Hi, we need a permanent-magnet wind generator for the small turbines our dealers sell to farms and cabins with 48 V batteries. Plan on 1,500 a year, at about €450 each to build. One fitter carries it up, so keep it under 25 kg.

The turbine and its frame are settled. Hub and blades weigh 25 kg and push back along the shaft with up to 900 N. They turn at 500 rpm in the rated wind of 12 m/s, which blows along the generator, and can run away to 1,000. The hub has a 30 mm bore, takes 41 mm of shaft, and is held by an M10 screw in the shaft's end. The standard hub takes an 8 mm wide key only 16 mm long; the heavy-duty one takes 32 mm. The frame plate has four M10 bolts, 225 mm apart along the shaft and 132 mm across, and the shaft must sit 102 mm above it. Without the leads there's room for 300 mm of length, shaft end included, 200 mm of width and 220 mm of height.

The controller wants three-phase, 48 V between lines and 50 Hz at rated speed, and takes 40 A at most. I want at least 2.5 kW in the rated wind. Some customers put the machine where no wind reaches it, and there it should still give 1.5 kW for hours. The controller slows the turbine on a dump load and then shorts the leads to park it, so everything must survive that. It also has a 24 V stop loop that we can use. The turbine must start in light wind, so no more than 1.5 N m to get it turning. It lives outdoors, IP54, from −20 to 35 °C, and should run 15,000 hours at full output before anyone opens it.

# The design

**Torque first**

I aim for 3 kW, to keep something in hand over the 2.5 kW asked. At 48 V that is 36 A (√3 × 48 × 36 = 2,990 W), inside the controller's 40 A. With about 900 W of losses the shaft takes 3,900 W / 52.4 rad/s = 75 N m. Parking is worse: with the leads shorted I estimate a peak of 143 N m, cold, near 200 rpm. That figure sizes keys, seats, bolts and feet.

A 3:1 gear would cut the electrical part to 25 N m and its core to about 40 mm of length, which leaves room for the gears within 300 mm. But it adds gears, bearings and oil to a machine that must stay shut for 15,000 hours, and drag on the fast shaft reaches the turbine threefold, against a limit of 1.5 N m. I drive directly.

An outer rotor could have an air gap of about 170 mm diameter in the 200 mm room, and so far more torque per length. But then the copper's heat must leave through the middle, and the outside is a spinning drum. Heat is what limits this machine, so the stator goes outside, against a finned wall, and the rotor inside.

**Making 48 V at 500 rpm**

50 Hz at 500 rpm needs six pole pairs, so twelve poles. With 36 slots each phase has one slot per pole: twelve coils of seven turns, 84 in series. I estimate 2.2 mWb a pole, still to be measured. Then 4.44 × 50 × 84 × 0.0022 × 0.96 gives 39 V a phase, a little under 70 V between open leads. Warm, 37.5 V behind 0.217 ohm and 0.33 ohm of reactance leaves 48 V between lines at 36 A.

The core is 124 mm long with a 96 mm bore, stamped from 0.5 mm M400-50A. The rotor measures 94.5 mm over a 0.4 mm glass band, which leaves a 0.75 mm air gap. Each turn is six wires of 0.85 mm, 3.4 mm² together, and so carries 10.6 A/mm². That is high, and only moving air lets it last.

**Starting in light wind**

With 36 slots and 12 poles the magnets' pull on the teeth repeats every 10 degrees. I split the rotor into four rows, each 2.5 degrees on from the last, so that the rows' pulls cancel. It costs 4% of the voltage. Skewing the core would do the same, but liners, wedges and coils would then have to follow slanting slots.

The rows sit on four sintered hubs, 31 mm long. One hub serves all four places: its two keyways lie 1.25 and 183.75 degrees from a magnet's middle, and turning it over gives the other two steps. At 6,000 hubs a year one die pays, and the cost aim rules out four different hubs. Dimples show which way each goes on. The empty keyways and the keys unbalance the rotor by about 700 g mm, so four steel slugs go into holes opposite the key.

**Getting 900 W out**

Copper takes 3 × 36² × 0.217 = 845 W, iron and friction about 55 W. The housing is a 160 mm length of 6063-T6 extrusion with 56 fins along the wind, 2 mm thick and 7.5 mm high. A cast housing would need draft on every fin and cores for the bolt holes; at €450 a section that is only sawn, bored, drilled and painted wins.

I estimate 14 W/K from frame, covers and feet at 12 m/s. So 900 W lifts the frame 64 K, to about 90 °C in air of 25 °C, with the winding near 125 °C. The covers' 180 mm rims shade the fins, though: if it runs hotter in the wind, they must be notched. Insulation is class H. A 150 °C thermal switch on the coil ends opens the controller's stop loop when there is too little wind for the load.

**A housing that outgrows its core**

The core is 0.04 to 0.08 mm larger than its 145 mm bore and goes in with the housing at 120 °C. Aluminium outgrows steel by 145 × 11e-6 = 0.0016 mm/K, so the grip is gone 25 to 50 K above room temperature, well below running heat. Retaining compound therefore fills the joint and passes the heat, and three 6 mm pins back it up. If the pins alone took 143 N m, each would carry about 660 N, or 32 MPa in the core.

More interference would strain the housing in the cold. Its wall is thinnest at the 2.7 mm webs under the bolt passages, where I estimate 160 MPa at −30 °C against the alloy's 170.

**Covers, bolts and feet**

Both covers are gravity die cast in A356 and centre in the housing's bore by spigots with O-rings. The core's seat and both spigot seats are bored in one chucking, since a 0.75 mm gap forgives little. Eight M6 bolts run from cover to cover through passages in the extrusion, outside the sealed space, so none needs a seal. Bolts outside the fins would bring their washers to about 197 mm across, with no rim left inside 200. At 3.7 kN each, friction holds 8 × 3,700 × 0.15 × 0.079 = 350 N m at each cover. At −20 °C the aluminium shrinks 0.08 mm more than the bolts, which leaves about 1.6 kN and 150 N m.

The lower four bolts also clamp the feet, one laser-cut and bent 4 mm steel part used at both ends.

**The turbine on the shaft end**

The shaft is turned from C45 and ground. The front bearing, a 6207, is fixed and takes the 900 N; the thrust crosses a circlip on the shaft and one in the cover, and both grooves see under 10 MPa. The rear 6206 slides against a 120 N wave washer, because housing and shaft grow differently. Both are shielded and filled with grease for 180 °C. An FKM lip seal runs in front. Bearings, seal, circlips, gland, plug, pins, keys and thermal switch are bought.

**Closing it against the magnets**

The stator is wound, joined, laced, varnished and baked, then dropped into the hot housing, drilled, reamed and pinned. Hubs, magnets and band go onto the shaft; the band is skimmed and the rotor balanced. Front cover, bearings and seal follow. The magnets would snatch the rotor sideways, so it enters between centres. The rear centre reaches through a hole in the rear cover, which slides home along it and is bolted. An M20 plug then shuts the hole. The feet follow, on a flat plate.

**Against the brief**

- Room: met, at 268 × 180 × 192 mm.
- Mass: estimated at 19 to 21 kg with leads, under 25; to be weighed.
- Turbine seat: met, 30 mm by 41 mm, with M10 thread and a keyway for either key. Its 900 N leaves both circlip grooves under 10 MPa. Its 25 kg bend the shaft by only 3 MPa, but the gyroscopic moment in yaw is still to be worked out for shaft, bearings and feet; the buyer must give inertia and yaw rate. The front foot reaches 21.5 mm past the shaft's shoulder: if hub or blades touch it, the shaft must be longer.
- Frame: met. Shaft height is 102 mm; the slots lie on 224.5 × 132 mm, and their 11 mm width takes up the half millimetre.
- 48 V and 2.5 kW: calculated at 3 kW and 36 A, to be tested. 50 Hz is met by the pole count.
- No wind: estimated at 1.9 kW (20 A at 56 V) without end; to be tested. The full 3 kW lasts about a quarter of an hour there.
- Air of 35 °C: the winding should stay just under 140 °C; to be tested. At −20 °C the housing's webs stay under the 160 MPa estimated for −30, but the margin is thin; to be tested.
- Starting torque: about 1 N m expected; to be tested.
- IP54: every opening is sealed; to be tested.
- 15,000 hours: grease life is estimated at 20,000 at full output, the lip seal's is still to be worked out; to be tested.
- Runaway at 1,000 rpm: each magnet pulls 15 N on glue and band, under 0.03 MPa where epoxy holds several. Open leads would then show a little under 140 V, enough for a dangerous shock. Safety at the leads is missed, for they end bare. Before release they must get a locking plug whose live contacts no finger can reach. Still to be worked out are a plug that bears 36 A for hours and about 100 A while parking, and its other half at the controller; the model has neither.
- Parking: core and covers carry 143 N m. The feet, on four bolts each, all below the shaft, would slip round a point between these bolts, and so together grip with only about 110 at −20 °C, on an assumed friction: the bolts must be tightened further, if the covers bear it, or the feet pinned. On the shaft, the weak link is the 16 mm key. With round ends it would have 8 mm of straight flank, 3 mm high, and bear about 210 MPa at full output and 400 when braking, past the 300 to 350 at which plain C45 yields. So it is square-ended, DIN 6885 B, and its 16 mm of flank halve the load to 105 and 200 MPa. It stops 9 mm short of the shaft's end, where the keyway's sides are still straight. The 32 mm key, with round ends, bears two thirds of that. The short key's fit in the hub is to be checked, as is the hub's metal under 200 MPa. Whether the magnets withstand the short's 100 A is to be worked out, and braking to be tested.
- Cost: not costed; that must be done before release, against the €450. The extruded housing, the single hub die and the common foot serve it.

One trade-off and one danger remain. Efficiency is only about 77%, the price of a small machine with hot copper. And shorted leads cannot stop a turbine already above about 750 rpm, so the dump load must slow it first. A short made up there would burn the winding, so before release the controller must be set to refuse it above 500 rpm, which is 50 Hz on the leads. That isn't done yet, and whether the controller allows such a setting is still to be cleared up. At that speed a short holds 103 N m, against the 75 that the turbine gives in the rated wind. Stronger wind pushes harder, so the limit is still to be tested there, and lowered if the turbine doesn't slow.

design.py (build123d, millimetres) builds the pieces and their assembly, and ends with product, the parts list, where each made piece names the folder of its shop programs. Its other words: bodies: what moves as one, the first standing still; joins: how the copies of a body hold; joints: a tree, each at 0 in the pose drawn; flexible: thin and springy; order: each copy with the way it comes from, and how far; show: about six seconds of the product at work; stands: false if it is held, hung or bolted down; mounted: what a wall, door or bench holds; in_place: wound, tied or threaded where it sits; carries: the load of its use; yearly: how many are made in a year; spec: the ratings, loads, sizes and flows of such a product; drives: what moves each axis; tools: tool points with their payload; harnesses: wires and cables with their ends, holds and runs, cut to length. Part 1 of 2:

FILE: design.py
"""Gearless permanent magnet wind generator: three-phase, 12 poles, 36 slots, 48 V, 3 kW, 500 rpm, on two feet."""

from math import acos, asin, atan2, copysign, cos, degrees, hypot, radians, sin, sqrt, tan

from build123d import *


# Round pieces are built about their own z, which lies along the product's x. Angles about the shaft count from
# the back (+y) over the top. Sizes that end in _X are places along the shaft, from the middle of the housing.
AXIS_HEIGHT = 102
KEY_ANGLE = 105

# Housing: a finned extrusion with eight ribs, each of which backs a bolt's passage
HOUSING_L = 160
FIN_TIP_D = 179
FIN_ROOT_D = 164
FIN_T = 2
FIN_PITCH = 5  # degrees
FINS_PER_BAY = 7
FIN_TIP_R = 0.5
FIN_ROOT_R = 0.6
BOLTS = 8
BOLT_PITCH = 360 / BOLTS
BOLT_ANGLES = [BOLT_PITCH * (k + 0.5) for k in range(BOLTS)]
UPPER_BOLTS, LOWER_BOLTS = BOLT_ANGLES[: BOLTS // 2], BOLT_ANGLES[BOLTS // 2 :]
BOLT_CIRCLE_R = 79
BOLT_HOLE_D = 6.6  # in covers and feet, ISO 273 medium
PASSAGE_H, PASSAGE_W = 7.6, 10  # as extruded: oval, with room for the section's scatter and twist
RIB_D = 13.5
RIB_ROOT_R = 2.5
BORE_D = 145  # H7, stator seat and both spigot seats, bored in one chucking
SHOULDER_D = 142  # as extruded; the stator stops on it
LEAD_IN, LEAD_IN_L = 0.5, 1.5  # at every seat

# Covers: gravity die castings; heights count outward from the housing's end face
COVER_D = 180
FRONT_RIM_T = 6
REAR_RIM_T = 5.5
RIM_EDGE_R = 0.8
SPOT_FACE_D, HEAD_SINK, SPOT_FACE = 13, 4, 2.5  # for the upper bolts' washers: across, and deep under head and nut
SPIGOT_D = BORE_D - 0.04
SPIGOT_L, SPIGOT_INSIDE_R = 10, 69.7  # a plain land of 5 centres the cover before the O-ring enters
SPIGOT_SEAT_L = SPIGOT_L + 0.5
O_RING_BORE, O_RING_CORD = 142, 1.5
O_GROOVE_D, O_GROOVE_W, O_GROOVE_H = 142.6, 2, -4  # 20 % squeeze
PANEL_FOOT_R, PANEL_TOP_R = 70, 67.5  # the raised middle of each cover
FRONT_PANEL_H, REAR_PANEL_H = 12, 14.5  # the rear one also houses the winding's joints
DISH_FOOT_R, DISH_FOOT_H, DISH_LEAN = 69.3, 0.5, 35  # its hollow, over the coil ends
WEB_T = 4.5
FRONT_WEB_H, REAR_WEB_H = FRONT_PANEL_H - WEB_T, REAR_PANEL_H - WEB_T
CONE_FOOT_R = 62  # from here the front web thickens toward its boss
CAST_R, CAST_EDGE_R = 3, 2
CAST_DRAFT = 3  # degrees
BOSS_TAPER, BOSS_CHAMFER = 1, 1
WEB_RIB_T, WEB_RIB_H, WEB_RIB_EDGE_R = 4.5, 3.5, 1
GUSSET_W, GUSSET_H = 9, 14  # where a rib climbs the bearing boss
FRONT_BOSS_R, FRONT_BOSS_H, FRONT_BOSS_IN = 42, 16.5, 14
SEAL_BOSS_R, SEAL_BOSS_H = 32, 21
REAR_BOSS_R, REAR_BOSS_H, REAR_BOSS_IN = 37, 20, 10
RING_RELIEF_D, RING_RELIEF = 64, 1.5  # the shoulder touches the outer ring only
SEAL_STOP_D, SEAL_SEAT_L = 48, 7.5
GLAND_ANGLE, EARTH_ANGLE, ENTRY_R = -22.5, -97.5, 53
REAR_RIB_ANGLES = [GLAND_ANGLE + angle for angle in range(90, 271, 60)]  # none where the leads run
PAD_H, PAD_ROOT_R = REAR_BOSS_H, 1.5  # the faces under gland and earth screw, turned with the boss
GLAND_PAD_D, FUNNEL_D, FUNNEL_L = 24.5, 23, 2.5  # a cast funnel leads the wires into the thread
EARTH_BOSS_D, EARTH_BOSS_H, EARTH_PAD_D = 11, 3.5, 14
EARTH_TAP_L, EARTH_DRILL_D, EARTH_DRILL_L = 10.5, 4.2, 13
FRONT_FACE_X = HOUSING_L / 2 + FRONT_RIM_T
REAR_FACE_X = -HOUSING_L / 2 - REAR_RIM_T

# Feet
FOOT_T = 4
FOOT_W = 176
FOOT_REACH = 38.5
FOOT_H = 82
FOOT_EAR_R = 12
FOOT_BEND_R = 2.5
FOOT_SADDLE_R, FOOT_HORN_R = 71.5, 3  # clears the cover's raised middle
FOOT_SLOT_W, FOOT_SLOT_L = 11, 22  # for M10 bolts, ISO 273 medium
FOOT_SLOT_OUT, FOOT_SLOT_SPAN = 26.5, 132

# Through bolts: the lower four also hold the feet
BOLT_D, BOLT_LEAD, HEAD_D = 6, 1, 10  # M6
CAP_HEAD = (6, 5, 3.3)  # ISO 4762: height, socket, its depth
LOW_HEAD = (4, 4, 3)  # DIN 7984, sunk in the front cover
KNURLS, KNURL_W, KNURL_START = 30, 0.14, 1.5
COVER_BOLT_L, FOOT_BOLT_L = 179, 193
BOLT_THREAD_L = 24

# Standard parts
FRONT_BEARING = (35, 72, 17, 46.8)  # 6207-2Z C3: bore, outside, width, inner ring
REAR_BEARING = (30, 62, 16, 40.2)  # 6206-2Z C3
RACE_R, RACE_DEPTH, RACE_PLAY, BEARING_SEAL_SINK = 4, 0.6, 0.02, 0.3
BEARING_EDGE_R = 1
FRONT_BEARING_X, REAR_BEARING_X = 73, -74  # their inner faces
SEAL_D, SEAL_OD, SEAL_W = 35, 52, 7  # DIN 3760 AS
WAVE_OD, WAVE_ID, WAVE_T, WAVE_H = 61.6, 52.3, 0.7, 2.8  # 5.5 high when free, 120 N
SHIM_ID, SHIM_OD, SHIM_T = 50, 62, 1  # DIN 988
BORE_CLIP = dict(groove=75, slot=2.65, t=2.5, lug=7.8, back=6.4, hole=3, gap=9.6)  # DIN 472 72
BEARING_CLIP = dict(groove=33, slot=1.6, t=1.5, lug=5.6, back=3.9, hole=2.5, gap=5)  # DIN 471 35
HUB_CLIP = dict(groove=37.5, slot=1.85, t=1.75, lug=6, back=4.4, hole=2.5, gap=5.6)  # DIN 471 40
NUT_FLATS, NUT_H = 10, 5.2  # ISO 4032 M6
WASHER_ID, WASHER_OD, WASHER_T = 6.4, 12, 1.6  # ISO 7089 M6
SPRING_WASHER = dict(outside=11.8, width=2.5, t=1.6)  # DIN 127 B M6, 3.2 high when free
EARTH_SPRING_WASHER = dict(outside=9.2, width=1.8, t=1.2)  # DIN 127 B M5, 2.4 high when free
SPLIT_W, SPLIT_SLANT = 0.4, 30  # of the spring washers
EARTH_D, EARTH_PITCH, EARTH_L, EARTH_HEAD_D, EARTH_HEAD_H = 5, 0.8, 10, 9.5, 3.7  # ISO 7045 M5
EARTH_WASHER_ID, EARTH_WASHER_OD, EARTH_WASHER_T = 5.3, 10, 1  # ISO 7089 M5
GLAND_D, GLAND_PITCH, GLAND_THREAD_L = 20, 1.5, 6  # EN 62444 M20 x 1.5
GLAND_FLATS, GLAND_HEX_H, GLAND_H, GLAND_RING_T = 24, 5, 22, 1
GLAND_NECK_D, GLAND_NECK_H, GLAND_BORE_D = 20.5, 14, 15
GLAND_INSERT_D, GLAND_INSERT_H = 17.2, 20.5
PLUG_HEAD_H, PLUG_SOCKET, PLUG_SOCKET_L = 4, 8, 5  # it shuts the hole for the centre that guides the rotor in

# Heights of the seats in the covers
CLIP_SEAT_H = FRONT_BEARING_X - HOUSING_L / 2
FRONT_FLOOR_H = CLIP_SEAT_H + FRONT_BEARING[2]
SEAL_FLOOR_H = SEAL_BOSS_H - SEAL_SEAT_L
REAR_FLOOR_H = -REAR_BEARING_X - HOUSING_L / 2 + REAR_BEARING[2] + WAVE_H + SHIM_T

# Stator: a lap winding of 36 coils in two layers, in star
COIL_TURNS, STRANDS, WIRE_D = 7, 6, 0.85
SLOTS = 36
SLOT_PITCH = 360 / SLOTS
COIL_SPAN = 3  # slots
COIL_PITCH, PHASE_COILS = COIL_SPAN * SLOT_PITCH, SLOTS // COIL_SPAN
STACK_L, STACK_X = 124, 2
STACK_FRONT_X, STACK_REAR_X = STACK_X + STACK_L / 2, STACK_X - STACK_L / 2
STATOR_D = BORE_D + 0.08  # shrunk in with retaining compound, and pinned
STATOR_BORE_D = 96
TOOTH_W, SLOT_MOUTH_W = 4.2, 2.5
MOUTH_R, TOOTH_TIP_R, WEDGE_BACK_R, SLOT_FLOOR_R = 48.8, 49.2, 49.8, 67.1
SLOT_FLARE = SLOT_PITCH / 2  # of each flank, between parallel-sided teeth
SLOT_CORNER_R = 1.5  # between the flanks and the flat floor
WELD_GROOVES, WELD_GROOVE_R, WELD_GROOVE_DEPTH, WELD_GROOVE_ANGLE = 6, 2.5, 1, 35
PIN_D, PIN_L, PIN_EDGE = 6, 14, 0.6  # ISO 2338
PIN_ANGLES = (265, 315, 5)  # each through a fin into the back of a tooth
PIN_FACE_D, PIN_FACE_R = 9, 81.5  # the spot faces in the housing
PIN_DRILL_D, PIN_HOLE_D = 5.8, 5.98  # reamed through housing and core together
PIN_DRILL_L, PIN_REACH = 4.5, 4  # in the core; the drill runs to a stop, over 1 from the slots
PAPER_T = 0.18  # aramid paper, class H
LINER_CUFF = 2.5
WEDGE_PLAY = 0.1  # a side, to the liner
COIL_STRAIGHT = 3.5  # beyond the core's end face, from which all heights of the coil ends count
BUNDLE_D, BUNDLE_BEND_R = 6.7, 3.7  # a coil's 42 wires outside the slots
TOP_KNEE, BOTTOM_KNEE = (54, 0, 4.5), (64, COIL_PITCH, 4.5)  # a coil end's corners: radius, angle, height
TOP_CROWN, BOTTOM_CROWN = (55, 13, 17), (63, 16.5, 17)
COIL_END = 20.4
SEPARATOR_R, SEPARATOR_H = 58.5, 10  # between the two layers of the coil ends
FIRST_SLOT = {"U": 3, "V": 5, "W": 7}  # 120 electrical degrees apart
LACE_W, LACE_T = 2.5, 0.4
LACE_ANGLES = [(k + 0.5) * SLOT_PITCH for k in range(0, SLOTS, 2)]  # at every second tooth

# Wiring on the rear coil ends: cross-overs from coil to coil, three starts to the leads, three finishes to the star point
TAIL_D, TAIL_BEND_R = 2.1, 2  # six strands as one wire of their section
TOP_CROSSOVER = ((55, 12, 18.5), (51, 27, 19), (53.5, 42.5, 15.5))  # start, middle and end
BOTTOM_CROSSOVER = ((62.5, 16, 15), (65.5, 32.5, 20.5), (61, 46.5, 18))
TAIL_ROOTS = {"U": 0.05, "V": 0.45, "W": 0.9}  # as a share of the crown, from inside
LEAD_D = 5.5  # 6 mm2 silicone
SLEEVE_ID, SLEEVE_OD, SLEEVE_L = LEAD_D, 6.5, 20
SPLICE_ID, SPLICE_L = 4.7, 10
SPLICE_SEATS = {"U": 210, "V": 90, "W": -30}  # round the splice's bore
LEAD_JOINTS = {phase: (25, 47.5 + k * SLEEVE_OD) for k, phase in enumerate(FIRST_SLOT)}  # angle and radius of each sleeve
STAR_JOINT = (145, 56)
JOINTS = [*LEAD_JOINTS.values(), STAR_JOINT]
TAIL_H, JOINT_H = COIL_END + TAIL_D / 2, COIL_END + SLEEVE_OD / 2
LEAD_HOLES = {"U": 210, "V": 90, "W": 330}  # in the gland's insert, from straight outward
LEAD_HOLE_R = 3.5
LEAD_BEND_R = 14
LEAD_SPLAY = 12  # degrees, by which the outer leads pass the middle one on their way to the gland
LEAD_DROOP = ((0.15, 0.22), (0.3, 0.55), (0.45, 0.84), (0.6, 0.97), (0.75, 1))  # shares of the way back and down to the floor
LEAD_LENGTHS = {"U": (65, 260), "V": (65, 258), "W": (75, 254)}  # free, inside and outside the gland
LEAD_END_Y = 260  # the free ends lie behind the machine
SWITCH_L, SWITCH_W, SWITCH_T = 18, 8, 5  # the thermal switch in its sleeve
SWITCH_ANGLE, SWITCH_R, SWITCH_H = 285, 59, COIL_END + SWITCH_T / 2  # under a stitch, on the crowns
CABLE_D, CABLE_HOLE, CABLE_HOLE_R, CABLE_BEND_R = 3.2, 270, 5.6, 12  # its cable, and that cable's hole in the gland's insert
CABLE_LENGTHS = (64, 254)

# Rotor: four sintered hubs, each a quarter of a slot pitch on from the last, so that the poles are skewed by one slot
POLES, ROWS = 12, 4
HUB_L = STACK_L / ROWS
SKEW_STEP = SLOT_PITCH / ROWS
HUB_KEYWAYS = (SKEW_STEP / 2, 180 + 3 * SKEW_STEP / 2)  # from the middle of a magnet seat
HUB_D, HUB_FLATS, HUB_BORE_D = 83.5, 79, 40  # over the ribs, over the magnet seats, H7
MARK_D, MARK_DEPTH, MARK_R, MARK_PITCH = 2.5, 0.5, 31, 4  # dimples that number the four ways of fitting a hub
HUB_HOLES, HUB_HOLE_D, HUB_HOLE_R = 6, 8, 30.5  # under the middles of poles, where the flux parts
HUB_CORNER_R = 0.3
MAGNET_W, MAGNET_H, MAGNET_L = 19.4, 7.3, 30.5  # N45SH
MAGNET_EDGE, MAGNET_PLAY = 0.3, 0.1
MAGNET_BASE_R = HUB_FLATS / 2 + 0.05  # room for nickel and glue
MAGNET_TOP_R = MAGNET_BASE_R + MAGNET_H
BAND_T = 0.4  # turned true to the bearing seats; it leaves an air gap of 0.75
WEIGHT_D, WEIGHT_L = HUB_HOLE_D + 0.1, 17  # over the knurl; two in each end hub make up for the empty keyways

# Shaft
SHAFT_D, SHAFT_END_X, SHAFT_CHAMFER = 30, 144, 1  # 30 k6, drawn at its nominal size
SHOULDER_X = 103
SEAL_TRACK_D = SEAL_D - 0.05
BEARING_FIT, HUB_FIT = 0.01, -0.025  # k5 and g6: a hub slides on by hand and is turned until it finds the key
COLLAR_D, COLLAR_L = 46, 5
FRONT_ABUTMENT_D, REAR_ABUTMENT_D = 42, 37
HUB_SEAT_X, SHAFT_TAIL_X = -67, -91
SHAFT_ROOT_R, SHAFT_EDGE = 0.6, 0.3
RELIEF_W, RELIEF_DEPTH = 2.5, 0.3  # DIN 509 E 0.6 x 0.3
END_TAP_D, END_PITCH, END_TAP_L = 10, 1.5, 22  # DIN 332 D M10, for the screw that holds the turbine's hub
END_DRILL_D, END_DRILL_L, END_CENTRE_D = 8.5, 28, 14.9
TAIL_DRILL_D, TAIL_DRILL_L, TAIL_CENTRE_D = 4, 8, 8.5  # DIN 332 A 4
KEY_W, KEY_H, KEY_L, KEY_X = 8, 7, 16, 127  # DIN 6885 B; its square ends need the straight part of the keyway
KEYWAY_DEPTH, KEYWAY_L, KEYWAY_END_X = 4, 34, 139.5
HUB_KEY_W, HUB_KEY_H, HUB_KEY_L = 12, 8, 110  # DIN 6885 A
HUB_KEY_IN_SHAFT, HUB_KEY_IN_HUB, KEYWAY_ROOT_R = 5, 3.3, 0.2
KEY_FIT, KEY_PLAY = 0.04, 0.15  # a key is tight in the shaft (P9), and slides in the sintered hubs
HUB_CLIP_X = STACK_REAR_X - 0.2  # room for the scatter of four hubs' lengths
COLLAR_END_X, BEARING_CLIP_X = STACK_FRONT_X + COLLAR_L, FRONT_BEARING_X + FRONT_BEARING[2]
SHAFT_KEYWAYS = (  # seat, depth, middle, length, width
    (SHAFT_D, KEYWAY_DEPTH, KEYWAY_END_X - KEYWAY_L / 2, KEYWAY_L, KEY_W - KEY_FIT),
    (HUB_BORE_D, HUB_KEY_IN_SHAFT, STACK_X, HUB_KEY_L + 2 * KEY_PLAY, HUB_KEY_W - KEY_FIT),
)

ON_FLOOR = (Align.CENTER, Align.CENTER, Align.MIN)
OVER = Rot(180, 0, 0)  # its z points to the rear


def polar(radius, angle, z=0):
    return Vector(radius * cos(radians(angle)), radius * sin(radians(angle)), z)


def profile(*corners, plane=Plane.XZ):
    """A closed outline through (u, v) or (u, v, corner radius)."""
    with BuildSketch(plane) as outline:
        Polygon(*[corner[:2] for corner in corners], align=None)
        for u, v, *radius in corners:
            if radius:
                fillet(outline.vertices().sort_by_distance((u, v, 0))[0], radius[0])
    return outline.sketch


def blind_hole(drill_d, drill_l, mouth_d, mouth_angle):
    """From z = 0 downward: countersunk, with its 118 degree drill point."""
    r, cone = drill_d / 2, (mouth_d - drill_d) / 2 / tan(radians(mouth_angle / 2))
    with BuildPart() as hole:
        revolve(profile((0, 0), (mouth_d / 2, 0), (r, -cone), (r, -drill_l), (0, -drill_l - r / tan(radians(59)))), Axis.Z)
    return hole.part


def ring(inside, outside, length):
    with BuildPart() as part:
        with BuildSketch():
            Circle(outside / 2)
            Circle(inside / 2, mode=Mode.SUBTRACT)
        extrude(amount=length)
    return part.part


# ---------------------------------------------------------------- frame


def housing_section():
    rib_r = (FIN_TIP_D - RIB_D) / 2
    with BuildSketch() as bay:  # from the middle of one rib to the next
        with Locations(Rot(0, 0, 180)):
            Circle(FIN_ROOT_D / 2)
        with PolarLocations(rib_r, 2, -BOLT_PITCH / 2, 2 * BOLT_PITCH):
            Circle(RIB_D / 2)
        with PolarLocations(FIN_ROOT_D / 2, FINS_PER_BAY, -(FINS_PER_BAY - 1) * FIN_PITCH / 2, FINS_PER_BAY * FIN_PITCH):
            RectangleRounded(FIN_TIP_D - FIN_ROOT_D, FIN_T, FIN_TIP_R)
        Polygon((0, 0), polar(FIN_TIP_D, -BOLT_PITCH / 2), polar(FIN_TIP_D, BOLT_PITCH / 2), align=None, mode=Mode.INTERSECT)
        roots = bay.vertices().filter_by(lambda v: abs(Vector(v).length - FIN_ROOT_D / 2) < 0.01).sort_by(Axis.Y)
        fillet(roots[1:-1], FIN_ROOT_R)
        fillet([bay.vertices().sort_by_distance(root)[0] for root in (roots[0], roots[-1])], RIB_ROOT_R)
    with BuildSketch() as section:
        with PolarLocations(0, BOLTS):
            add(bay.sketch)
        Circle(SHOULDER_D / 2, mode=Mode.SUBTRACT)
        with PolarLocations(BOLT_CIRCLE_R, BOLTS, BOLT_ANGLES[0]):
            SlotOverall(PASSAGE_W, PASSAGE_H, rotation=90, mode=Mode.SUBTRACT)
    return section.sketch


def pin_places(radius, x=STACK_X):
    """On the lines of the stator's pins, with z outward."""
    return [Rot(0, 0, angle) * Pos(radius, 0, x) * Rot(0, 90, 0) for angle in PIN_ANGLES]


def make_housing():
    end = HOUSING_L / 2
    with BuildPart() as housing:
        extrude(housing_section(), amount=end, both=True)
        # the stator's seat from the rear, and the front spigot's seat
        for mouth, floor in ((-end, STACK_FRONT_X), (end, end - SPIGOT_SEAT_L)):
            revolve(profile((0, mouth), *bore_seat(BORE_D, mouth, floor), (0, floor)), Axis.Z, mode=Mode.SUBTRACT)
        with Locations(*pin_places(PIN_FACE_R)):
            Cylinder(PIN_FACE_D / 2, PIN_L, align=ON_FLOOR, mode=Mode.SUBTRACT)
            Hole(PIN_HOLE_D / 2, PIN_L)
    return housing.part


def dish_top_r(web_h):
    return DISH_FOOT_R - (web_h - DISH_FOOT_H) * tan(radians(DISH_LEAN))


def cover_hollow(boss_r, boss_in, web_h):
    """As cast: from the bearing boss's inner end, under the web, to the spigot's end."""
    return [(boss_r, -boss_in), (boss_r + BOSS_TAPER, web_h, CAST_R), (dish_top_r(web_h), web_h, CAST_R),
            (DISH_FOOT_R, DISH_FOOT_H, CAST_R), (SPIGOT_INSIDE_R, -SPIGOT_L)]


def cover_spigot():
    return [(SPIGOT_D / 2 - LEAD_IN, -SPIGOT_L), (SPIGOT_D / 2, -SPIGOT_L + 2 * LEAD_IN), (SPIGOT_D / 2, 0)]


def cover_rim(rim_t, panel_h):
    """From the joint face round the rim and up onto the panel."""
    return [(COVER_D / 2, 0), (COVER_D / 2, rim_t, RIM_EDGE_R), (PANEL_FOOT_R, rim_t, CAST_EDGE_R), (PANEL_TOP_R, panel_h, CAST_R)]


def boss_end(radius, foot, top):
    """A cast flank, whose end is faced and chamfered."""
    return [(radius + BOSS_TAPER, foot, CAST_R), (radius, top - BOSS_CHAMFER), (radius - BOSS_CHAMFER, top)]


def bore_seat(d, mouth, floor):
    """From its lead-in to its floor."""
    return [(d / 2 + LEAD_IN, mouth), (d / 2, mouth + copysign(LEAD_IN_L, floor - mouth)), (d / 2, floor)]


def front_bore():
    """Bearing seat, 72 H7, and the relief behind it, as far as the seal's stop."""
    back = FRONT_FLOOR_H + RING_RELIEF
    return [*bore_seat(FRONT_BEARING[1], -FRONT_BOSS_IN, FRONT_FLOOR_H), (RING_RELIEF_D / 2, FRONT_FLOOR_H), (RING_RELIEF_D / 2, back), (SEAL_STOP_D / 2, back)]


def front_bosses():
    return [(CONE_FOOT_R, FRONT_PANEL_H, CAST_R), *boss_end(SEAL_BOSS_R, FRONT_BOSS_H, SEAL_BOSS_H)]


def ring_groove(inside, outside, start, width):
    with BuildPart() as room:
        with Locations((0, 0, start)):
            add(ring(inside, outside, width))
    return room.part


def o_ring_groove():
    return ring_groove(O_GROOVE_D, BORE_D, O_GROOVE_H, O_GROOVE_W)


def cover_rib():
    """Drafted, under the rear web along x; it climbs the bearing boss as a gusset."""
    inside, top, low = REAR_BOSS_R - BOSS_TAPER, REAR_WEB_H + WEB_T / 4, REAR_WEB_H - GUSSET_H
    root, tip = WEB_RIB_T / 2, WEB_RIB_T / 2 - (top - low) * tan(radians(CAST_DRAFT))
    crest = [(inside, low), (REAR_BOSS_R + GUSSET_W, REAR_WEB_H - WEB_RIB_H, CAST_R), (PANEL_TOP_R, REAR_WEB_H - WEB_RIB_H)]
    with BuildPart() as rib:
        extrude(profile(*crest, (PANEL_TOP_R, top), (inside, top)), amount=WEB_RIB_T, both=True)
        extrude(profile((root, top), (-root, top), (-tip, low), (tip, low), plane=Plane.YZ), amount=COVER_D / 2, mode=Mode.INTERSECT)
        fillet(rib.edges().filter_by(lambda e: abs(e.center().Y) > tip and e.center().X > REAR_BOSS_R and e.center().Z < REAR_WEB_H - WEB_RIB_H / 2), WEB_RIB_EDGE_R)
    return rib.part


def ribbed_disc(outline):
    """The rear cover's outline turned about z, with its ribs blended in."""
    ribs = [cover_rib().rotate(Axis.Z, -angle) for angle in REAR_RIB_ANGLES]
    with BuildPart() as disc:
        plain = revolve(profile(*outline), Axis.Z)
        add(ribs)
        fillet(new_edges(plain, *ribs, combined=disc.part), CAST_EDGE_R)
    return disc.part


def bolt_places(angles, z):
    return [polar(BOLT_CIRCLE_R, angle, z) for angle in angles]


def make_front_cover():
    slot = BORE_CLIP["slot"]
    outline = [
        *cover_hollow(FRONT_BOSS_R, FRONT_BOSS_IN, FRONT_WEB_H), *cover_spigot(), *cover_rim(FRONT_RIM_T, FRONT_PANEL_H), *front_bosses(),
        *bore_seat(SEAL_OD, SEAL_BOSS_H, SEAL_FLOOR_H), (SEAL_STOP_D / 2, SEAL_FLOOR_H),  # DIN 3760 seal seat, 52 H8
        *reversed(front_bore()),
    ]
    with BuildPart() as cover:
        revolve(profile(*outline), Axis.Z)
        add(o_ring_groove(), mode=Mode.SUBTRACT)
        add(ring_groove(RING_RELIEF_D, BORE_CLIP["groove"], CLIP_SEAT_H - slot, slot), mode=Mode.SUBTRACT)  # DIN 472
        with Locations(*bolt_places(UPPER_BOLTS, FRONT_RIM_T)):
            CounterBoreHole(BOLT_HOLE_D / 2, SPOT_FACE_D / 2, HEAD_SINK)
        with Locations(*bolt_places(LOWER_BOLTS, FRONT_RIM_T)):
            Hole(BOLT_HOLE_D / 2)
    return cover.part


def cast_boss(d, wall, end, stock=0):
    """Drafted, from a fillet on the wall's face to its end."""
    way, slope = copysign(1, end - wall), tan(radians(CAST_DRAFT))
    root, back = wall - way * PAD_ROOT_R / 10, wall - way * WEB_T / 4
    r, top = d / 2 + slope * abs(end - root), end + way * stock
    with BuildPart() as boss:
        revolve(profile((0, back), (r + PAD_ROOT_R, back), (r + PAD_ROOT_R, root), (r, root, PAD_ROOT_R), (d / 2 - slope * stock, top), (0, top)), Axis.Z)
    return boss.part


def entry_bosses(stock=0):
    """Pads outside the rear cover's web for gland and earth screw, and a boss inside it for that screw's thread."""
    with BuildPart() as bosses:
        with Locations(polar(ENTRY_R, -GLAND_ANGLE)):
            add(cast_boss(GLAND_PAD_D, REAR_PANEL_H, PAD_H, stock))
        with Locations(polar(ENTRY_R, -EARTH_ANGLE)):
            add(cast_boss(EARTH_PAD_D, REAR_PANEL_H, PAD_H, stock))
            add(cast_boss(EARTH_BOSS_D, REAR_WEB_H, EARTH_BOSS_H))
    return bosses.part


def lead_funnel():
    r, floor = FUNNEL_D / 2, REAR_WEB_H + FUNNEL_L
    with BuildPart() as funnel:
        revolve(profile((0, 0), (r + REAR_WEB_H * tan(radians(CAST_DRAFT)), 0), (r, REAR_WEB_H), (r - FUNNEL_L, floor), (0, floor)), Axis.Z)
    return Pos(polar(ENTRY_R, -GLAND_ANGLE)) * funnel.part


def rear_boss(top):
    """Outside the web: a cast flank and bevel, whose end is faced."""
    return [(REAR_BOSS_R - BOSS_TAPER, REAR_PANEL_H, CAST_EDGE_R), (REAR_BOSS_R - 2 * BOSS_TAPER, REAR_BOSS_H - BOSS_CHAMFER),
            (REAR_BOSS_R - 2 * BOSS_TAPER - BOSS_CHAMFER - (top - REAR_BOSS_H), top), (0, top)]


def make_rear_cover():
    """It faces the other way, so its own angles run backward."""
    outline = [
        *cover_hollow(REAR_BOSS_R, REAR_BOSS_IN, REAR_WEB_H), *cover_spigot(), *cover_rim(REAR_RIM_T, REAR_PANEL_H), *rear_boss(REAR_BOSS_H),
        (0, REAR_FLOOR_H), *reversed(bore_seat(REAR_BEARING[1], -REAR_BOSS_IN, REAR_FLOOR_H)),  # the seat, 62 H7, in which the outer ring slides
    ]
    with BuildPart() as cover:
        add(ribbed_disc(outline))
        add(o_ring_groove(), mode=Mode.SUBTRACT)
        add(entry_bosses())
        add(lead_funnel(), mode=Mode.SUBTRACT)
        with Locations(polar(ENTRY_R, -GLAND_ANGLE, PAD_H), (0, 0, REAR_BOSS_H)):
            Hole(GLAND_D / 2)  # M20 x 1.5, for gland and plug
        with Locations(polar(ENTRY_R, -EARTH_ANGLE, PAD_H)):
            add(blind_hole(EARTH_DRILL_D, EARTH_DRILL_L, EARTH_D + LEAD_IN, 90), mode=Mode.SUBTRACT)
            Hole(EARTH_D / 2, EARTH_TAP_L)
        with Locations(*bolt_places([-angle for angle in UPPER_BOLTS], REAR_RIM_T)):
            CounterBoreHole(BOLT_HOLE_D / 2, SPOT_FACE_D / 2, SPOT_FACE)
        with Locations(*bolt_places([-angle for angle in LOWER_BOLTS], REAR_RIM_T)):
            Hole(BOLT_HOLE_D / 2)
    return cover.part


def make_foot():
    """The upright's back lies on x = 0, the sole on z = 0."""
    with BuildPart() as foot:
        angle_section = profile((0, 0, FOOT_BEND_R + FOOT_T), (FOOT_REACH, 0), (FOOT_REACH, FOOT_T), (FOOT_T, FOOT_T, FOOT_BEND_R), (FOOT_T, FOOT_H), (0, FOOT_H))
        extrude(angle_section, amount=FOOT_W / 2, both=True)
        fillet(foot.edges().filter_by(Axis.X).group_by(Axis.Z)[-1], FOOT_EAR_R)
        with BuildSketch(Plane.YZ):
            with Locations((0, AXIS_HEIGHT)):
                Circle(FOOT_SADDLE_R)
                with Locations(*bolt_places(LOWER_BOLTS, 0)):
                    Circle(BOLT_HOLE_D / 2)
        extrude(amount=FOOT_T, mode=Mode.SUBTRACT)
        fillet(foot.edges().filter_by(Axis.X).group_by(Axis.Z)[-1].sort_by(lambda e: abs(e.center().Y))[:2], FOOT_HORN_R)
        with BuildSketch():
            with Locations((FOOT_SLOT_OUT, -FOOT_SLOT_SPAN / 2), (FOOT_SLOT_OUT, FOOT_SLOT_SPAN / 2)):
                SlotOverall(FOOT_SLOT_L, FOOT_SLOT_W, rotation=90)
        extrude(amount=FOOT_T, mode=Mode.SUBTRACT)
    return foot.part


def cap_screw(length, head_h, socket, socket_depth):
    """Its head bears on z = 0."""
    shank, head, edge = BOLT_D / 2, HEAD_D / 2, BOLT_D / 10
    with BuildPart() as bolt:
        revolve(profile((0, -length), (shank - edge, -length), (shank, edge - length), (shank, 0), (head, 0),
                        (head, head_h - edge), (head - edge, head_h), (0, head_h)), Axis.Z)
        with BuildSketch(Plane.XY.offset(head_h)):
            RegularPolygon(socket / 2, 6, major_radius=False)
        extrude(amount=-socket_depth, mode=Mode.SUBTRACT)
        with BuildSketch(Plane.XY.offset(head_h)):  # straight knurl
            with PolarLocations(head, KNURLS, 180 / KNURLS):
                Rectangle(KNURL_W, KNURL_W, rotation=45)
        extrude(amount=KNURL_START - head_h, mode=Mode.SUBTRACT)
    return bolt.part


def make_cover_bolt():
    return cap_screw(COVER_BOLT_L, *LOW_HEAD)


def make_foot_bolt():
    return cap_screw(FOOT_BOLT_L, *CAP_HEAD)


# ---------------------------------------------------------------- stator


def slot_half_width(radius, inset=0):
    """At that distance along the slot's middle line."""
    return radius * tan(radians(SLOT_FLARE)) - (TOOTH_W / 2 + inset) / cos(radians(SLOT_FLARE))


def slot_outline(*corners, inset=0):
    """A trapezium along x, from the corners on one side of its neck."""
    floor = SLOT_FLOOR_R - inset
    upper = [*corners, (floor, slot_half_width(floor, inset), SLOT_CORNER_R - inset)]
    return profile(*[(u, -v, *radius) for u, v, *radius in upper], *reversed(upper), plane=Plane.XY)


def slot_room(inset=0, start=WEDGE_BACK_R):
    """The slot from that radius to its floor."""
    return slot_outline((start, slot_half_width(start, inset)), inset=inset)


def stator_sheet(outside=STATOR_D):
    slot = slot_outline((STATOR_BORE_D / 2 - 1, SLOT_MOUTH_W / 2), (MOUTH_R, SLOT_MOUTH_W / 2), (TOOTH_TIP_R, slot_half_width(TOOTH_TIP_R)))
    with BuildSketch() as sheet:
        Circle(outside / 2)
        Circle(STATOR_BORE_D / 2, mode=Mode.SUBTRACT)
        with PolarLocations(0, SLOTS):
            add(slot, mode=Mode.SUBTRACT)
        with PolarLocations(STATOR_D / 2 + WELD_GROOVE_R - WELD_GROOVE_DEPTH, WELD_GROOVES, WELD_GROOVE_ANGLE):
            Circle(WELD_GROOVE_R, mode=Mode.SUBTRACT)  # the seams that hold the sheets lie in these, behind teeth
    return sheet.sketch


def make_stator_core():
    with BuildPart() as core:
        extrude(stator_sheet(), amount=STACK_L / 2, both=True)
        with Locations(*pin_places(STATOR_D / 2, 0)):
            add(blind_hole(PIN_DRILL_D, PIN_DRILL_L, PIN_HOLE_D, 90), mode=Mode.SUBTRACT)
            Hole(PIN_HOLE_D / 2, PIN_REACH)
    return core.part


def make_slot_liner():
    """Its edges reach the tooth tips, beside the wedge."""
    with BuildPart() as liner:
        with BuildSketch():
            add(slot_room(0, TOOTH_TIP_R))
            add(slot_room(PAPER_T, TOOTH_TIP_R), mode=Mode.SUBTRACT)
        extrude(amount=STACK_L / 2 + LINER_CUFF, both=True)
    return liner.part


def wedge_section():
    """The coils press its bevels on the tooth tips."""
    half, mouth = slot_half_width(TOOTH_TIP_R, PAPER_T) - WEDGE_PLAY, SLOT_MOUTH_W / 2
    slope = (TOOTH_TIP_R - MOUTH_R) / (slot_half_width(TOOTH_TIP_R) - mouth)
    upper = [(MOUTH_R, mouth), (MOUTH_R + slope * (half - mouth), half), (WEDGE_BACK_R, half)]
    return profile(*[(u, -v) for u, v in upper], *reversed(upper), plane=Plane.XY)


def make_slot_wedge():
    with BuildPart() as wedge:
        extrude(wedge_section(), amount=STACK_L / 2 + LINER_CUFF, both=True)
    return wedge.part


def end_point(radius, angle, height):
    """In the stator's frame: a point of the rear coil ends."""
    return polar(radius, angle, -STACK_L / 2 - height)


def joint_point(angle, radius, along=0, lift=0):
    """A point by the sleeve at that angle."""
    return end_point(radius, angle, JOINT_H + lift) + polar(along, angle + 90)


def bent_path(corners, radius):
    with BuildLine() as path:
        FilletPolyline(*corners, radius=radius)
    return path.wire()


def bundle(path, d):
    with BuildPart() as wires:
        with BuildSketch(Plane(path @ 0, z_dir=path % 0)):
            Circle(d / 2)
        sweep(path=path)
    return wires.part


def coil_end():
    """From the top layer of slot 0, next to the air gap, over its crown to the bottom layer three slots on."""
    corners = [(*TOP_KNEE[:2], LINER_CUFF), TOP_KNEE, TOP_CROWN, BOTTOM_CROWN, BOTTOM_KNEE, (*BOTTOM_KNEE[:2], LINER_CUFF)]
    return bundle(bent_path([end_point(*corner) for corner in corners], BUNDLE_BEND_R), BUNDLE_D)


def crossover(points, angle):
    """From the coil at that angle, past the two other phases, to the like layer of the next, whose current thus runs the other way round."""
    with BuildLine() as bow:
        ThreePointArc(*[end_point(radius, angle + onward, height) for radius, onward, height in points])
    return bow.wire()


def tail_corners(phase):
    """Start and finish: each rises out of its coil's crown, and runs over the crowns, from stitch to stitch, into its sleeve."""
    seat = polar((SPLICE_ID - TAIL_D) / 2, SPLICE_SEATS[phase])
    start = (FIRST_SLOT[phase], *LEAD_JOINTS[phase], 0, 0, -1)
    finish = (FIRST_SLOT[phase] + COIL_SPAN, STAR_JOINT[0], STAR_JOINT[1] + seat.X, seat.Y, SPLICE_L / 2, 1)
    crown = end_point(*TOP_CROWN) * (1 - TAIL_ROOTS[phase]) + end_point(*BOTTOM_CROWN) * TAIL_ROOTS[phase]
    for slot, joint, joint_r, lift, tip, way in (start, finish):
        root = slot * SLOT_PITCH + degrees(atan2(crown.Y, crown.X))
        stitches = [angle for angle in LACE_ANGLES[::way] if way * root + SLOT_PITCH / 2 < way * angle < way * joint]
        yield [crown.rotate(Axis.Z, slot * SLOT_PITCH), *[end_point(hypot(crown.X, crown.Y), angle, TAIL_H) for angle in (root, *stitches)],
               *[joint_point(joint, joint_r, way * along, lift) for along in (-SLEEVE_L / 2, tip)]]


def wire_paths(phase):
    """Eleven cross-overs, in the top and the bottom layer by turns, and two tails."""
    crossovers = [crossover(TOP_CROSSOVER if k % 2 else BOTTOM_CROSSOVER, FIRST_SLOT[phase] * SLOT_PITCH + k * COIL_PITCH) for k in range(1, PHASE_COILS)]
    return crossovers + [bent_path(corners, TAIL_BEND_R) for corners in tail_corners(phase)]


def phase_winding(phase):
    """Twelve coils in series, wound in one run, as the room that their wires fill; in each slot, two of them lie on each other."""
    first, end = FIRST_SLOT[phase] * SLOT_PITCH, coil_end()
    with BuildPart() as winding:
        with BuildSketch():
            with PolarLocations(0, PHASE_COILS, first):
                add(slot_room(PAPER_T))
        extrude(amount=STACK_L / 2 + COIL_STRAIGHT, both=True)
        with PolarLocations(0, PHASE_COILS, first):
            add([end, end.mirror(Plane.XY)])
        add([bundle(path, TAIL_D) for path in wire_paths(phase)])
    return winding.part


def make_winding_u():
    return phase_winding("U")


def make_winding_v():
    return phase_winding("V")


def make_winding_w():
    return phase_winding("W")


def make_phase_separator():
    """A band of paper where the legs of the top layer cross those of the bottom layer."""
    return ring(2 * SEPARATOR_R, 2 * (SEPARATOR_R + PAPER_T), SEPARATOR_H)


def taut(circles, grow):
    """The outline of a tape drawn tight round circles (u, v, radius)."""
    outermost = [max(circles, key=lambda circle: Vector(circle[:2]).dot(polar(1, angle)) + circle[2]) for angle in range(5, 360, 10)]
    touched = [circle for circle, onward in zip(outermost, outermost[1:] + outermost[:1]) if circle != onward]
    spans = []
    for (u0, v0, r0), (u1, v1, r1) in zip(touched, touched[1:] + touched[:1]):
        step = Vector(u1 - u0, v1 - v0)
        out = step.normalized().rotate(Axis.Z, -degrees(acos((r0 - r1) / step.length)))
        spans.append((Vector(u0, v0) + out * (r0 + grow), Vector(u1, v1) + out * (r1 + grow)))
    with BuildSketch() as outline:
        with BuildLine():
            for (start, end), (onward, _) in zip(spans, spans[1:] + spans[:1]):
                Line(start, end)
                TangentArc(end, onward, tangent=end - start)
        make_face()
    return outline.sketch


def stitch(angle, rounds, wires):
    """One loop: under the legs, over a crown, and over the rounds (angle, radius, height, size) and the points of wires that lie there."""
    r, ahead = BUNDLE_D / 2, polar(1, angle)
    circles = [(knee[0], COIL_STRAIGHT + r, r) for knee in (TOP_KNEE, BOTTOM_KNEE)] + [(crown[0], crown[2], r) for crown in (TOP_CROWN, BOTTOM_CROWN)]
    circles += [(radius, height, d / 2) for place, radius, height, d in rounds if place == angle]
    circles += [(p.dot(ahead), -p.Z - STACK_L / 2, TAIL_D / 2) for p in wires if p.dot(ahead) > 0 and abs(ahead.cross(p).Z) < LACE_W / 2]
    with BuildPart() as loop:
        with BuildSketch(Plane.XZ.rotated((0, 0, angle))):
            add(taut(circles, LACE_T))
            add(taut(circles, 0), mode=Mode.SUBTRACT)
        extrude(amount=LACE_W / 2, both=True)
    return loop.part


def lacing(rounds=(), wires=()):
    """Its z counts from the core's end face."""
    outside = 2 * BOTTOM_KNEE[0] + BUNDLE_D
    with BuildPart() as tape:
        with Locations((0, 0, COIL_STRAIGHT)):  # from stitch to stitch round the knees
            add(ring(outside, outside + 2 * LACE_T, LACE_W))
        add([stitch(angle, rounds, wires) for angle in LACE_ANGLES])
    return tape.part


def make_front_lacing():
    return lacing()


def make_rear_lacing():
    wires = [path @ (mm / path.length) for phase in FIRST_SLOT for path in wire_paths(phase) for mm in range(int(path.length))]
    sleeves = [(*joint, JOINT_H, SLEEVE_OD) for joint in JOINTS]
    switch = [(SWITCH_ANGLE, SWITCH_R + side * (SWITCH_W - SWITCH_T) / 2, SWITCH_H, SWITCH_T) for side in (-1, 1)]
    with BuildPart() as tape:
        mirror(lacing(sleeves + switch, wires), about=Plane.XY)
    return tape.part


def make_joint_sleeve():
    return ring(SLEEVE_ID, SLEEVE_OD, SLEEVE_L)


def make_thermal_switch():
    with BuildPart() as switch:
        with BuildSketch():
            SlotOverall(SWITCH_W, SWITCH_T)
        extrude(amount=SWITCH_L)
    return switch.part


def make_star_splice():
    return ring(SPLICE_ID, SLEEVE_ID, SPLICE_L)


# ---------------------------------------------------------------- rotor


def relief(radius, shoulder, side, stock):
    """The grinding relief where a seat, which lies on that side, meets its shoulder."""
    floor = radius - RELIEF_DEPTH
    run_out = RELIEF_W * (1 + stock / RELIEF_DEPTH / 2)
    return [(floor, shoulder, SHAFT_ROOT_R), (floor, shoulder + side * RELIEF_W / 2), (radius + stock, shoulder + side * run_out)][::side]


def broken_edge(d, shoulder, side):
    """The outer edge of a shoulder whose metal lies on that side."""
    return [(d / 2 - SHAFT_EDGE, shoulder), (d / 2, shoulder + side * SHAFT_EDGE)][::side]


def lead_in(radius, start, side, stock):
    """Where a ring starts onto a seat that lies on that side."""
    return [(radius - LEAD_IN, start), (radius + stock, start + side * LEAD_IN_L * (1 + stock / LEAD_IN))][::side]


def shaft_rear(stock=0):
    """From the tail to the collar: rear bearing seat, its abutment, the hubs' seat. The stock is for grinding."""
    bearing, hub = (REAR_BEARING[0] + BEARING_FIT) / 2, (HUB_BORE_D + HUB_FIT) / 2
    return [
        *lead_in(bearing, SHAFT_TAIL_X, 1, stock), *relief(bearing, REAR_BEARING_X, -1, stock),
        *broken_edge(REAR_ABUTMENT_D, REAR_BEARING_X, 1), (REAR_ABUTMENT_D / 2, HUB_SEAT_X, SHAFT_ROOT_R),
        *lead_in(hub, HUB_SEAT_X, 1, stock), *relief(hub, STACK_FRONT_X, -1, stock), *broken_edge(COLLAR_D, STACK_FRONT_X, 1),
    ]


def shaft_front(stock=0):
    """From the collar to the end: abutment, front bearing seat, seal track, the turbine's seat."""
    bearing, track, end = (FRONT_BEARING[0] + BEARING_FIT) / 2, SEAL_TRACK_D / 2, SHAFT_D / 2
    return [
        *broken_edge(COLLAR_D, COLLAR_END_X, -1), (FRONT_ABUTMENT_D / 2, COLLAR_END_X, SHAFT_ROOT_R),
        *broken_edge(FRONT_ABUTMENT_D, FRONT_BEARING_X, -1), *relief(bearing, FRONT_BEARING_X, 1, stock),
        (bearing + stock, BEARING_CLIP_X), (track + stock, BEARING_CLIP_X + BEARING_CLIP["slot"]),
        *lead_in(track, SHOULDER_X, -1, stock), *relief(end, SHOULDER_X, 1, stock),
        (end + stock, SHAFT_END_X - SHAFT_CHAMFER - stock), (end - SHAFT_CHAMFER, SHAFT_END_X),
    ]


def make_shaft():
    """Its z is the product's x; both keyways open toward its +x."""
    with BuildPart() as shaft:
        revolve(profile((0, SHAFT_TAIL_X), *shaft_rear(), *shaft_front(), (0, SHAFT_END_X)), Axis.Z)
        for clip, start in ((HUB_CLIP, HUB_CLIP_X - HUB_CLIP["slot"]), (BEARING_CLIP, BEARING_CLIP_X)):
            add(ring_groove(clip["groove"], COLLAR_D, start, clip["slot"]), mode=Mode.SUBTRACT)  # DIN 471
        for d, depth, middle, length, width in SHAFT_KEYWAYS:
            with BuildSketch(Plane.YZ.offset(d / 2 - depth)):
                with Locations((0, middle)):
                    SlotOverall(length, width, rotation=90)
            extrude(amount=2 * depth, mode=Mode.SUBTRACT)
            fillet(shaft.faces(Select.LAST).filter_by(Axis.X).edges(), KEYWAY_ROOT_R)
        with Locations((0, 0, SHAFT_END_X)):
            add(blind_hole(END_DRILL_D, END_DRILL_L, END_CENTRE_D, 60), mode=Mode.SUBTRACT)
            Hole(END_TAP_D / 2, END_TAP_L)
        with Locations(Pos(0, 0, SHAFT_TAIL_X) * OVER):
            add(blind_hole(TAIL_DRILL_D, TAIL_DRILL_L, TAIL_CENTRE_D, 60), mode=Mode.SUBTRACT)
    return shaft.part


def hub_outline():
    """Twelve flat magnet seats, between ribs that place the magnets and take their torque."""
    with BuildSketch() as outline:
        Circle(HUB_D / 2)
        with PolarLocations(HUB_FLATS / 2, POLES):
            Rectangle(MAGNET_H, MAGNET_W + 2 * MAGNET_PLAY, align=(Align.MIN, Align.CENTER), mode=Mode.SUBTRACT)
        fillet(outline.vertices(), HUB_CORNER_R)
    return outline.sketch


def hub_openings(bore_d=HUB_BORE_D):
    """The bore with its two DIN 6885 keyways, and the lightening holes."""
    with BuildSketch() as openings:
        Circle(bore_d / 2)
        with Locations(*[Rot(0, 0, angle) for angle in HUB_KEYWAYS]):
            RectangleRounded(HUB_BORE_D / 2 + HUB_KEY_IN_HUB, HUB_KEY_W + KEY_PLAY, HUB_CORNER_R, align=(Align.MIN, Align.CENTER))
        with PolarLocations(HUB_HOLE_R, HUB_HOLES, 180 / HUB_HOLES):
            Circle(HUB_HOLE_D / 2)
    return openings.sketch

def row_skew(row):
    return (row - (ROWS - 1) / 2) * SKEW_STEP


def row_keyway(row):
    return HUB_KEYWAYS[row in (0, ROWS - 1)]


def hub_marks():
    """The first hub goes on with one dimple showing over the key, the second with two, and so on."""
    with BuildPart() as marks:
        for row in range(ROWS):
            face = Rot(0, 0, row_keyway(row)) * (OVER if row_skew(row) < 0 else Location())
            with Locations(face * Pos(MARK_R, 0, HUB_L / 2)):
                with GridLocations(0, MARK_PITCH, 1, ROWS - row):
                    Cone(MARK_D / 2 - MARK_DEPTH, MARK_D / 2 + MARK_DEPTH, 2 * MARK_DEPTH)
    return marks.part


def make_rotor_hub():
    """Its two keyways, and turning it over, give the four steps of the skew."""
    with BuildPart() as hub:
        extrude(hub_outline(), amount=HUB_L / 2, both=True)
        extrude(hub_openings(), amount=HUB_L / 2, both=True, mode=Mode.SUBTRACT)
        with Locations(Pos(0, 0, -HUB_L / 2), Pos(0, 0, HUB_L / 2) * OVER):  # the bore's chamfers
            Cone(HUB_BORE_D / 2 + LEAD_IN, HUB_BORE_D / 2 - LEAD_IN, 2 * LEAD_IN, align=ON_FLOOR, mode=Mode.SUBTRACT)
        add(hub_marks(), mode=Mode.SUBTRACT)
    return hub.part


def magnet_section(stock=0):
    """A loaf: the flat base lies on x = 0. The stock is for grinding base and flanks."""
    with BuildSketch() as section:
        with Locations((-stock, 0)):
            Rectangle(2 * MAGNET_H, MAGNET_W + 2 * stock, align=(Align.MIN, Align.CENTER))
        with Locations(Pos(-MAGNET_BASE_R, 0) * Rot(0, 0, 180)):
            Circle(MAGNET_TOP_R, mode=Mode.INTERSECT)
        chamfer(section.vertices(), MAGNET_EDGE + 1.5 * stock)
    return section.sketch


def make_magnet():
    with BuildPart() as magnet:
        extrude(magnet_section(), amount=MAGNET_L / 2, both=True)
    return magnet.part


def make_magnet_band():
    return ring(2 * MAGNET_TOP_R, 2 * (MAGNET_TOP_R + BAND_T), STACK_L)


def weight_outline():
    end = WEIGHT_L / 2
    return [(0, -end), *lead_in(WEIGHT_D / 2, -end, 1, 0), *lead_in(WEIGHT_D / 2, end, -1, 0), (0, end)]


def make_balance_weight():
    """A knurled slug, pressed flush into a hub's lightening hole."""
    with BuildPart() as weight:
        revolve(profile(*weight_outline()), Axis.Z)
    return weight.part


# ---------------------------------------------------------------- standard parts


def make_key(width, height, length, square=False):
    """The underside lies on x = 0, the length along z."""
    with BuildPart() as key:
        with BuildSketch(Plane.YZ):
            if square:
                Rectangle(width, length)
            else:
                SlotOverall(length, width, rotation=90)
        extrude(amount=height)
        chamfer(key.faces().filter_by(Axis.X).edges(), 0.4)
    return key.part


def make_stator_pin():
    with BuildPart() as pin:
        Cylinder(PIN_D / 2, PIN_L, align=ON_FLOOR)
        chamfer(pin.edges().filter_by(GeomType.CIRCLE), PIN_EDGE)
    return pin.part


def make_inner_ring(bore, outside, width, land):
    with BuildPart() as inner:
        add(ring(bore, land, width))
        fillet(inner.edges().filter_by(GeomType.CIRCLE).group_by(SortBy.RADIUS)[0], BEARING_EDGE_R)
        with Locations((0, 0, width / 2)):
            Torus(land / 2 + RACE_R - RACE_DEPTH, RACE_R + RACE_PLAY, mode=Mode.SUBTRACT)
    return inner.part


def make_outer_ring(bore, outside, width, land):
    """With the balls' track, and the shields, which lie a little under its faces."""
    with BuildPart() as outer:
        add(ring(land + 2 * BEARING_SEAL_SINK, outside, width))
        fillet(outer.edges().filter_by(GeomType.CIRCLE).group_by(SortBy.RADIUS)[-1], BEARING_EDGE_R)
        with Locations((0, 0, width / 2)):
            Torus(land / 2 + RACE_R - RACE_DEPTH, RACE_R)
        with Locations((0, 0, 0), (0, 0, width)):
            Cylinder((outside + bore - land) / 2, 2 * BEARING_SEAL_SINK, mode=Mode.SUBTRACT)
    return outer.part


def make_shaft_seal():
    """The air side lies on z = 0."""
    r, room, w = SEAL_D / 2, (SEAL_OD - SEAL_D) / 2, SEAL_W
    case = [(0.93, 0), (1, 0.1), (1, 0.9), (0.93, 1), (0.76, 1), (0.72, 0.95), (0.72, 0.28)]
    lips = [(0.3, 0.28), (0.25, 0.42), (0.3, 0.56), (0.3, 0.76), (0.36, 0.8), (0.36, 0.88), (0.3, 0.95), (0.23, 0.95), (-0.03, 0.72),
            (0.2, 0.28), (0.2, 0.18), (-0.02, 0.1), (-0.02, 0.04), (0.22, 0)]
    with BuildPart() as seal:
        with BuildSketch(Plane.XZ):
            Polygon(*[(r + u * room, v * w) for u, v in case], *[(r + u * w, v * w) for u, v in lips], align=None)
            with Locations((r + 0.34 * w, 0.66 * w)):
                Circle(0.07 * w)  # garter spring
        revolve(axis=Axis.Z)
    return seal.part


def make_wave_washer():
    wave = (WAVE_H - WAVE_T) / 2
    rims = [Edge.make_spline([polar(d / 2, a, wave + wave * cos(radians(3 * a))) for a in range(0, 360, 10)], periodic=True) for d in (WAVE_ID, WAVE_OD)]
    with BuildPart() as washer:
        extrude(Face.make_surface_from_curves(*rims), amount=WAVE_T, dir=(0, 0, 1))
    return washer.part


def make_bore_circlip(groove, slot, t, lug, back, hole, gap):
    outer = groove / 2
    reach, across = outer - lug + hole, gap / 2 + hole
    turn = asin(across / reach)
    with BuildPart() as clip:
        with BuildSketch() as flat:
            Circle(outer + back)
            with Locations((0, -0.2 * back)):
                Circle(outer - 0.8 * back, mode=Mode.SUBTRACT)  # it thins toward its lugs
            with Locations(Rot(0, 0, degrees(turn))):
                with Locations((-gap / 4, -outer)):
                    Rectangle(2 * hole + gap / 2, 2 * lug)
            mirror(about=Plane.YZ)
            Circle(outer, mode=Mode.INTERSECT)
            Rectangle(gap, 2 * outer, align=(Align.CENTER, Align.MAX), mode=Mode.SUBTRACT)
            fillet(flat.vertices(), 0.2 * back)
            with Locations(*[(side * across, -reach * cos(turn)) for side in (-1, 1)]):
                Circle(hole / 2, mode=Mode.SUBTRACT)
        extrude(amount=t)
    return clip.part


def make_shaft_circlip(groove, slot, t, lug, back, hole, gap):
    inner, across = groove / 2, gap / 2 + hole
    with BuildPart() as clip:
        with BuildSketch() as flat:
            with Locations((0, 0.2 * back)):
                Circle(inner + 0.8 * back)  # it thins toward its lugs
            with Locations((-across, -0.6 * inner), (across, -0.6 * inner)):
                Rectangle(2 * hole, inner + lug, align=(Align.CENTER, Align.MAX))
            Circle(inner + lug, mode=Mode.INTERSECT)
            Circle(inner, mode=Mode.SUBTRACT)
            Rectangle(gap, inner + 2 * lug, align=(Align.CENTER, Align.MAX), mode=Mode.SUBTRACT)
            fillet(flat.vertices(), 0.15 * back)
            down = sqrt((inner + lug - hole) ** 2 - across**2)
            with Locations((-across, -down), (across, -down)):
                Circle(hole / 2, mode=Mode.SUBTRACT)
        extrude(amount=t)
    return clip.part


def make_o_ring():
    """Stretched into its groove."""
    with BuildPart() as o_ring:
        Torus((O_GROOVE_D + O_RING_CORD) / 2, O_RING_CORD / 2)
    return o_ring.part


def hexagon(flats, low, high):
    """With its corners broken at 30 degrees."""
    corner = flats / 2 / cos(radians(30)) + 0.1
    drop = (corner - flats / 2 + 0.1) * tan(radians(30))
    with BuildPart() as body:
        with BuildSketch(Plane.XY.offset(low)):
            RegularPolygon(flats / 2, 6, major_radius=False, rotation=30)
        extrude(amount=high - low)
        revolve(profile((0, low), (flats / 2 - 0.1, low), (corner, low + drop), (corner, high - drop), (flats / 2 - 0.1, high), (0, high)), Axis.Z, mode=Mode.INTERSECT)
    return body.part


def make_nut():
    with BuildPart() as nut:
        add(hexagon(NUT_FLATS, 0, NUT_H))
        Hole(BOLT_D / 2)
    return nut.part


def make_spring_washer(outside, width, t):
    """Pressed flat."""
    with BuildPart() as washer:
        add(ring(outside - 2 * width, outside, t))
        with Locations(Pos(0, (outside - width) / 2, t / 2) * Rot(0, SPLIT_SLANT, 0)):
            Box(SPLIT_W, 2 * width, 2 * t, mode=Mode.SUBTRACT)
    return washer.part
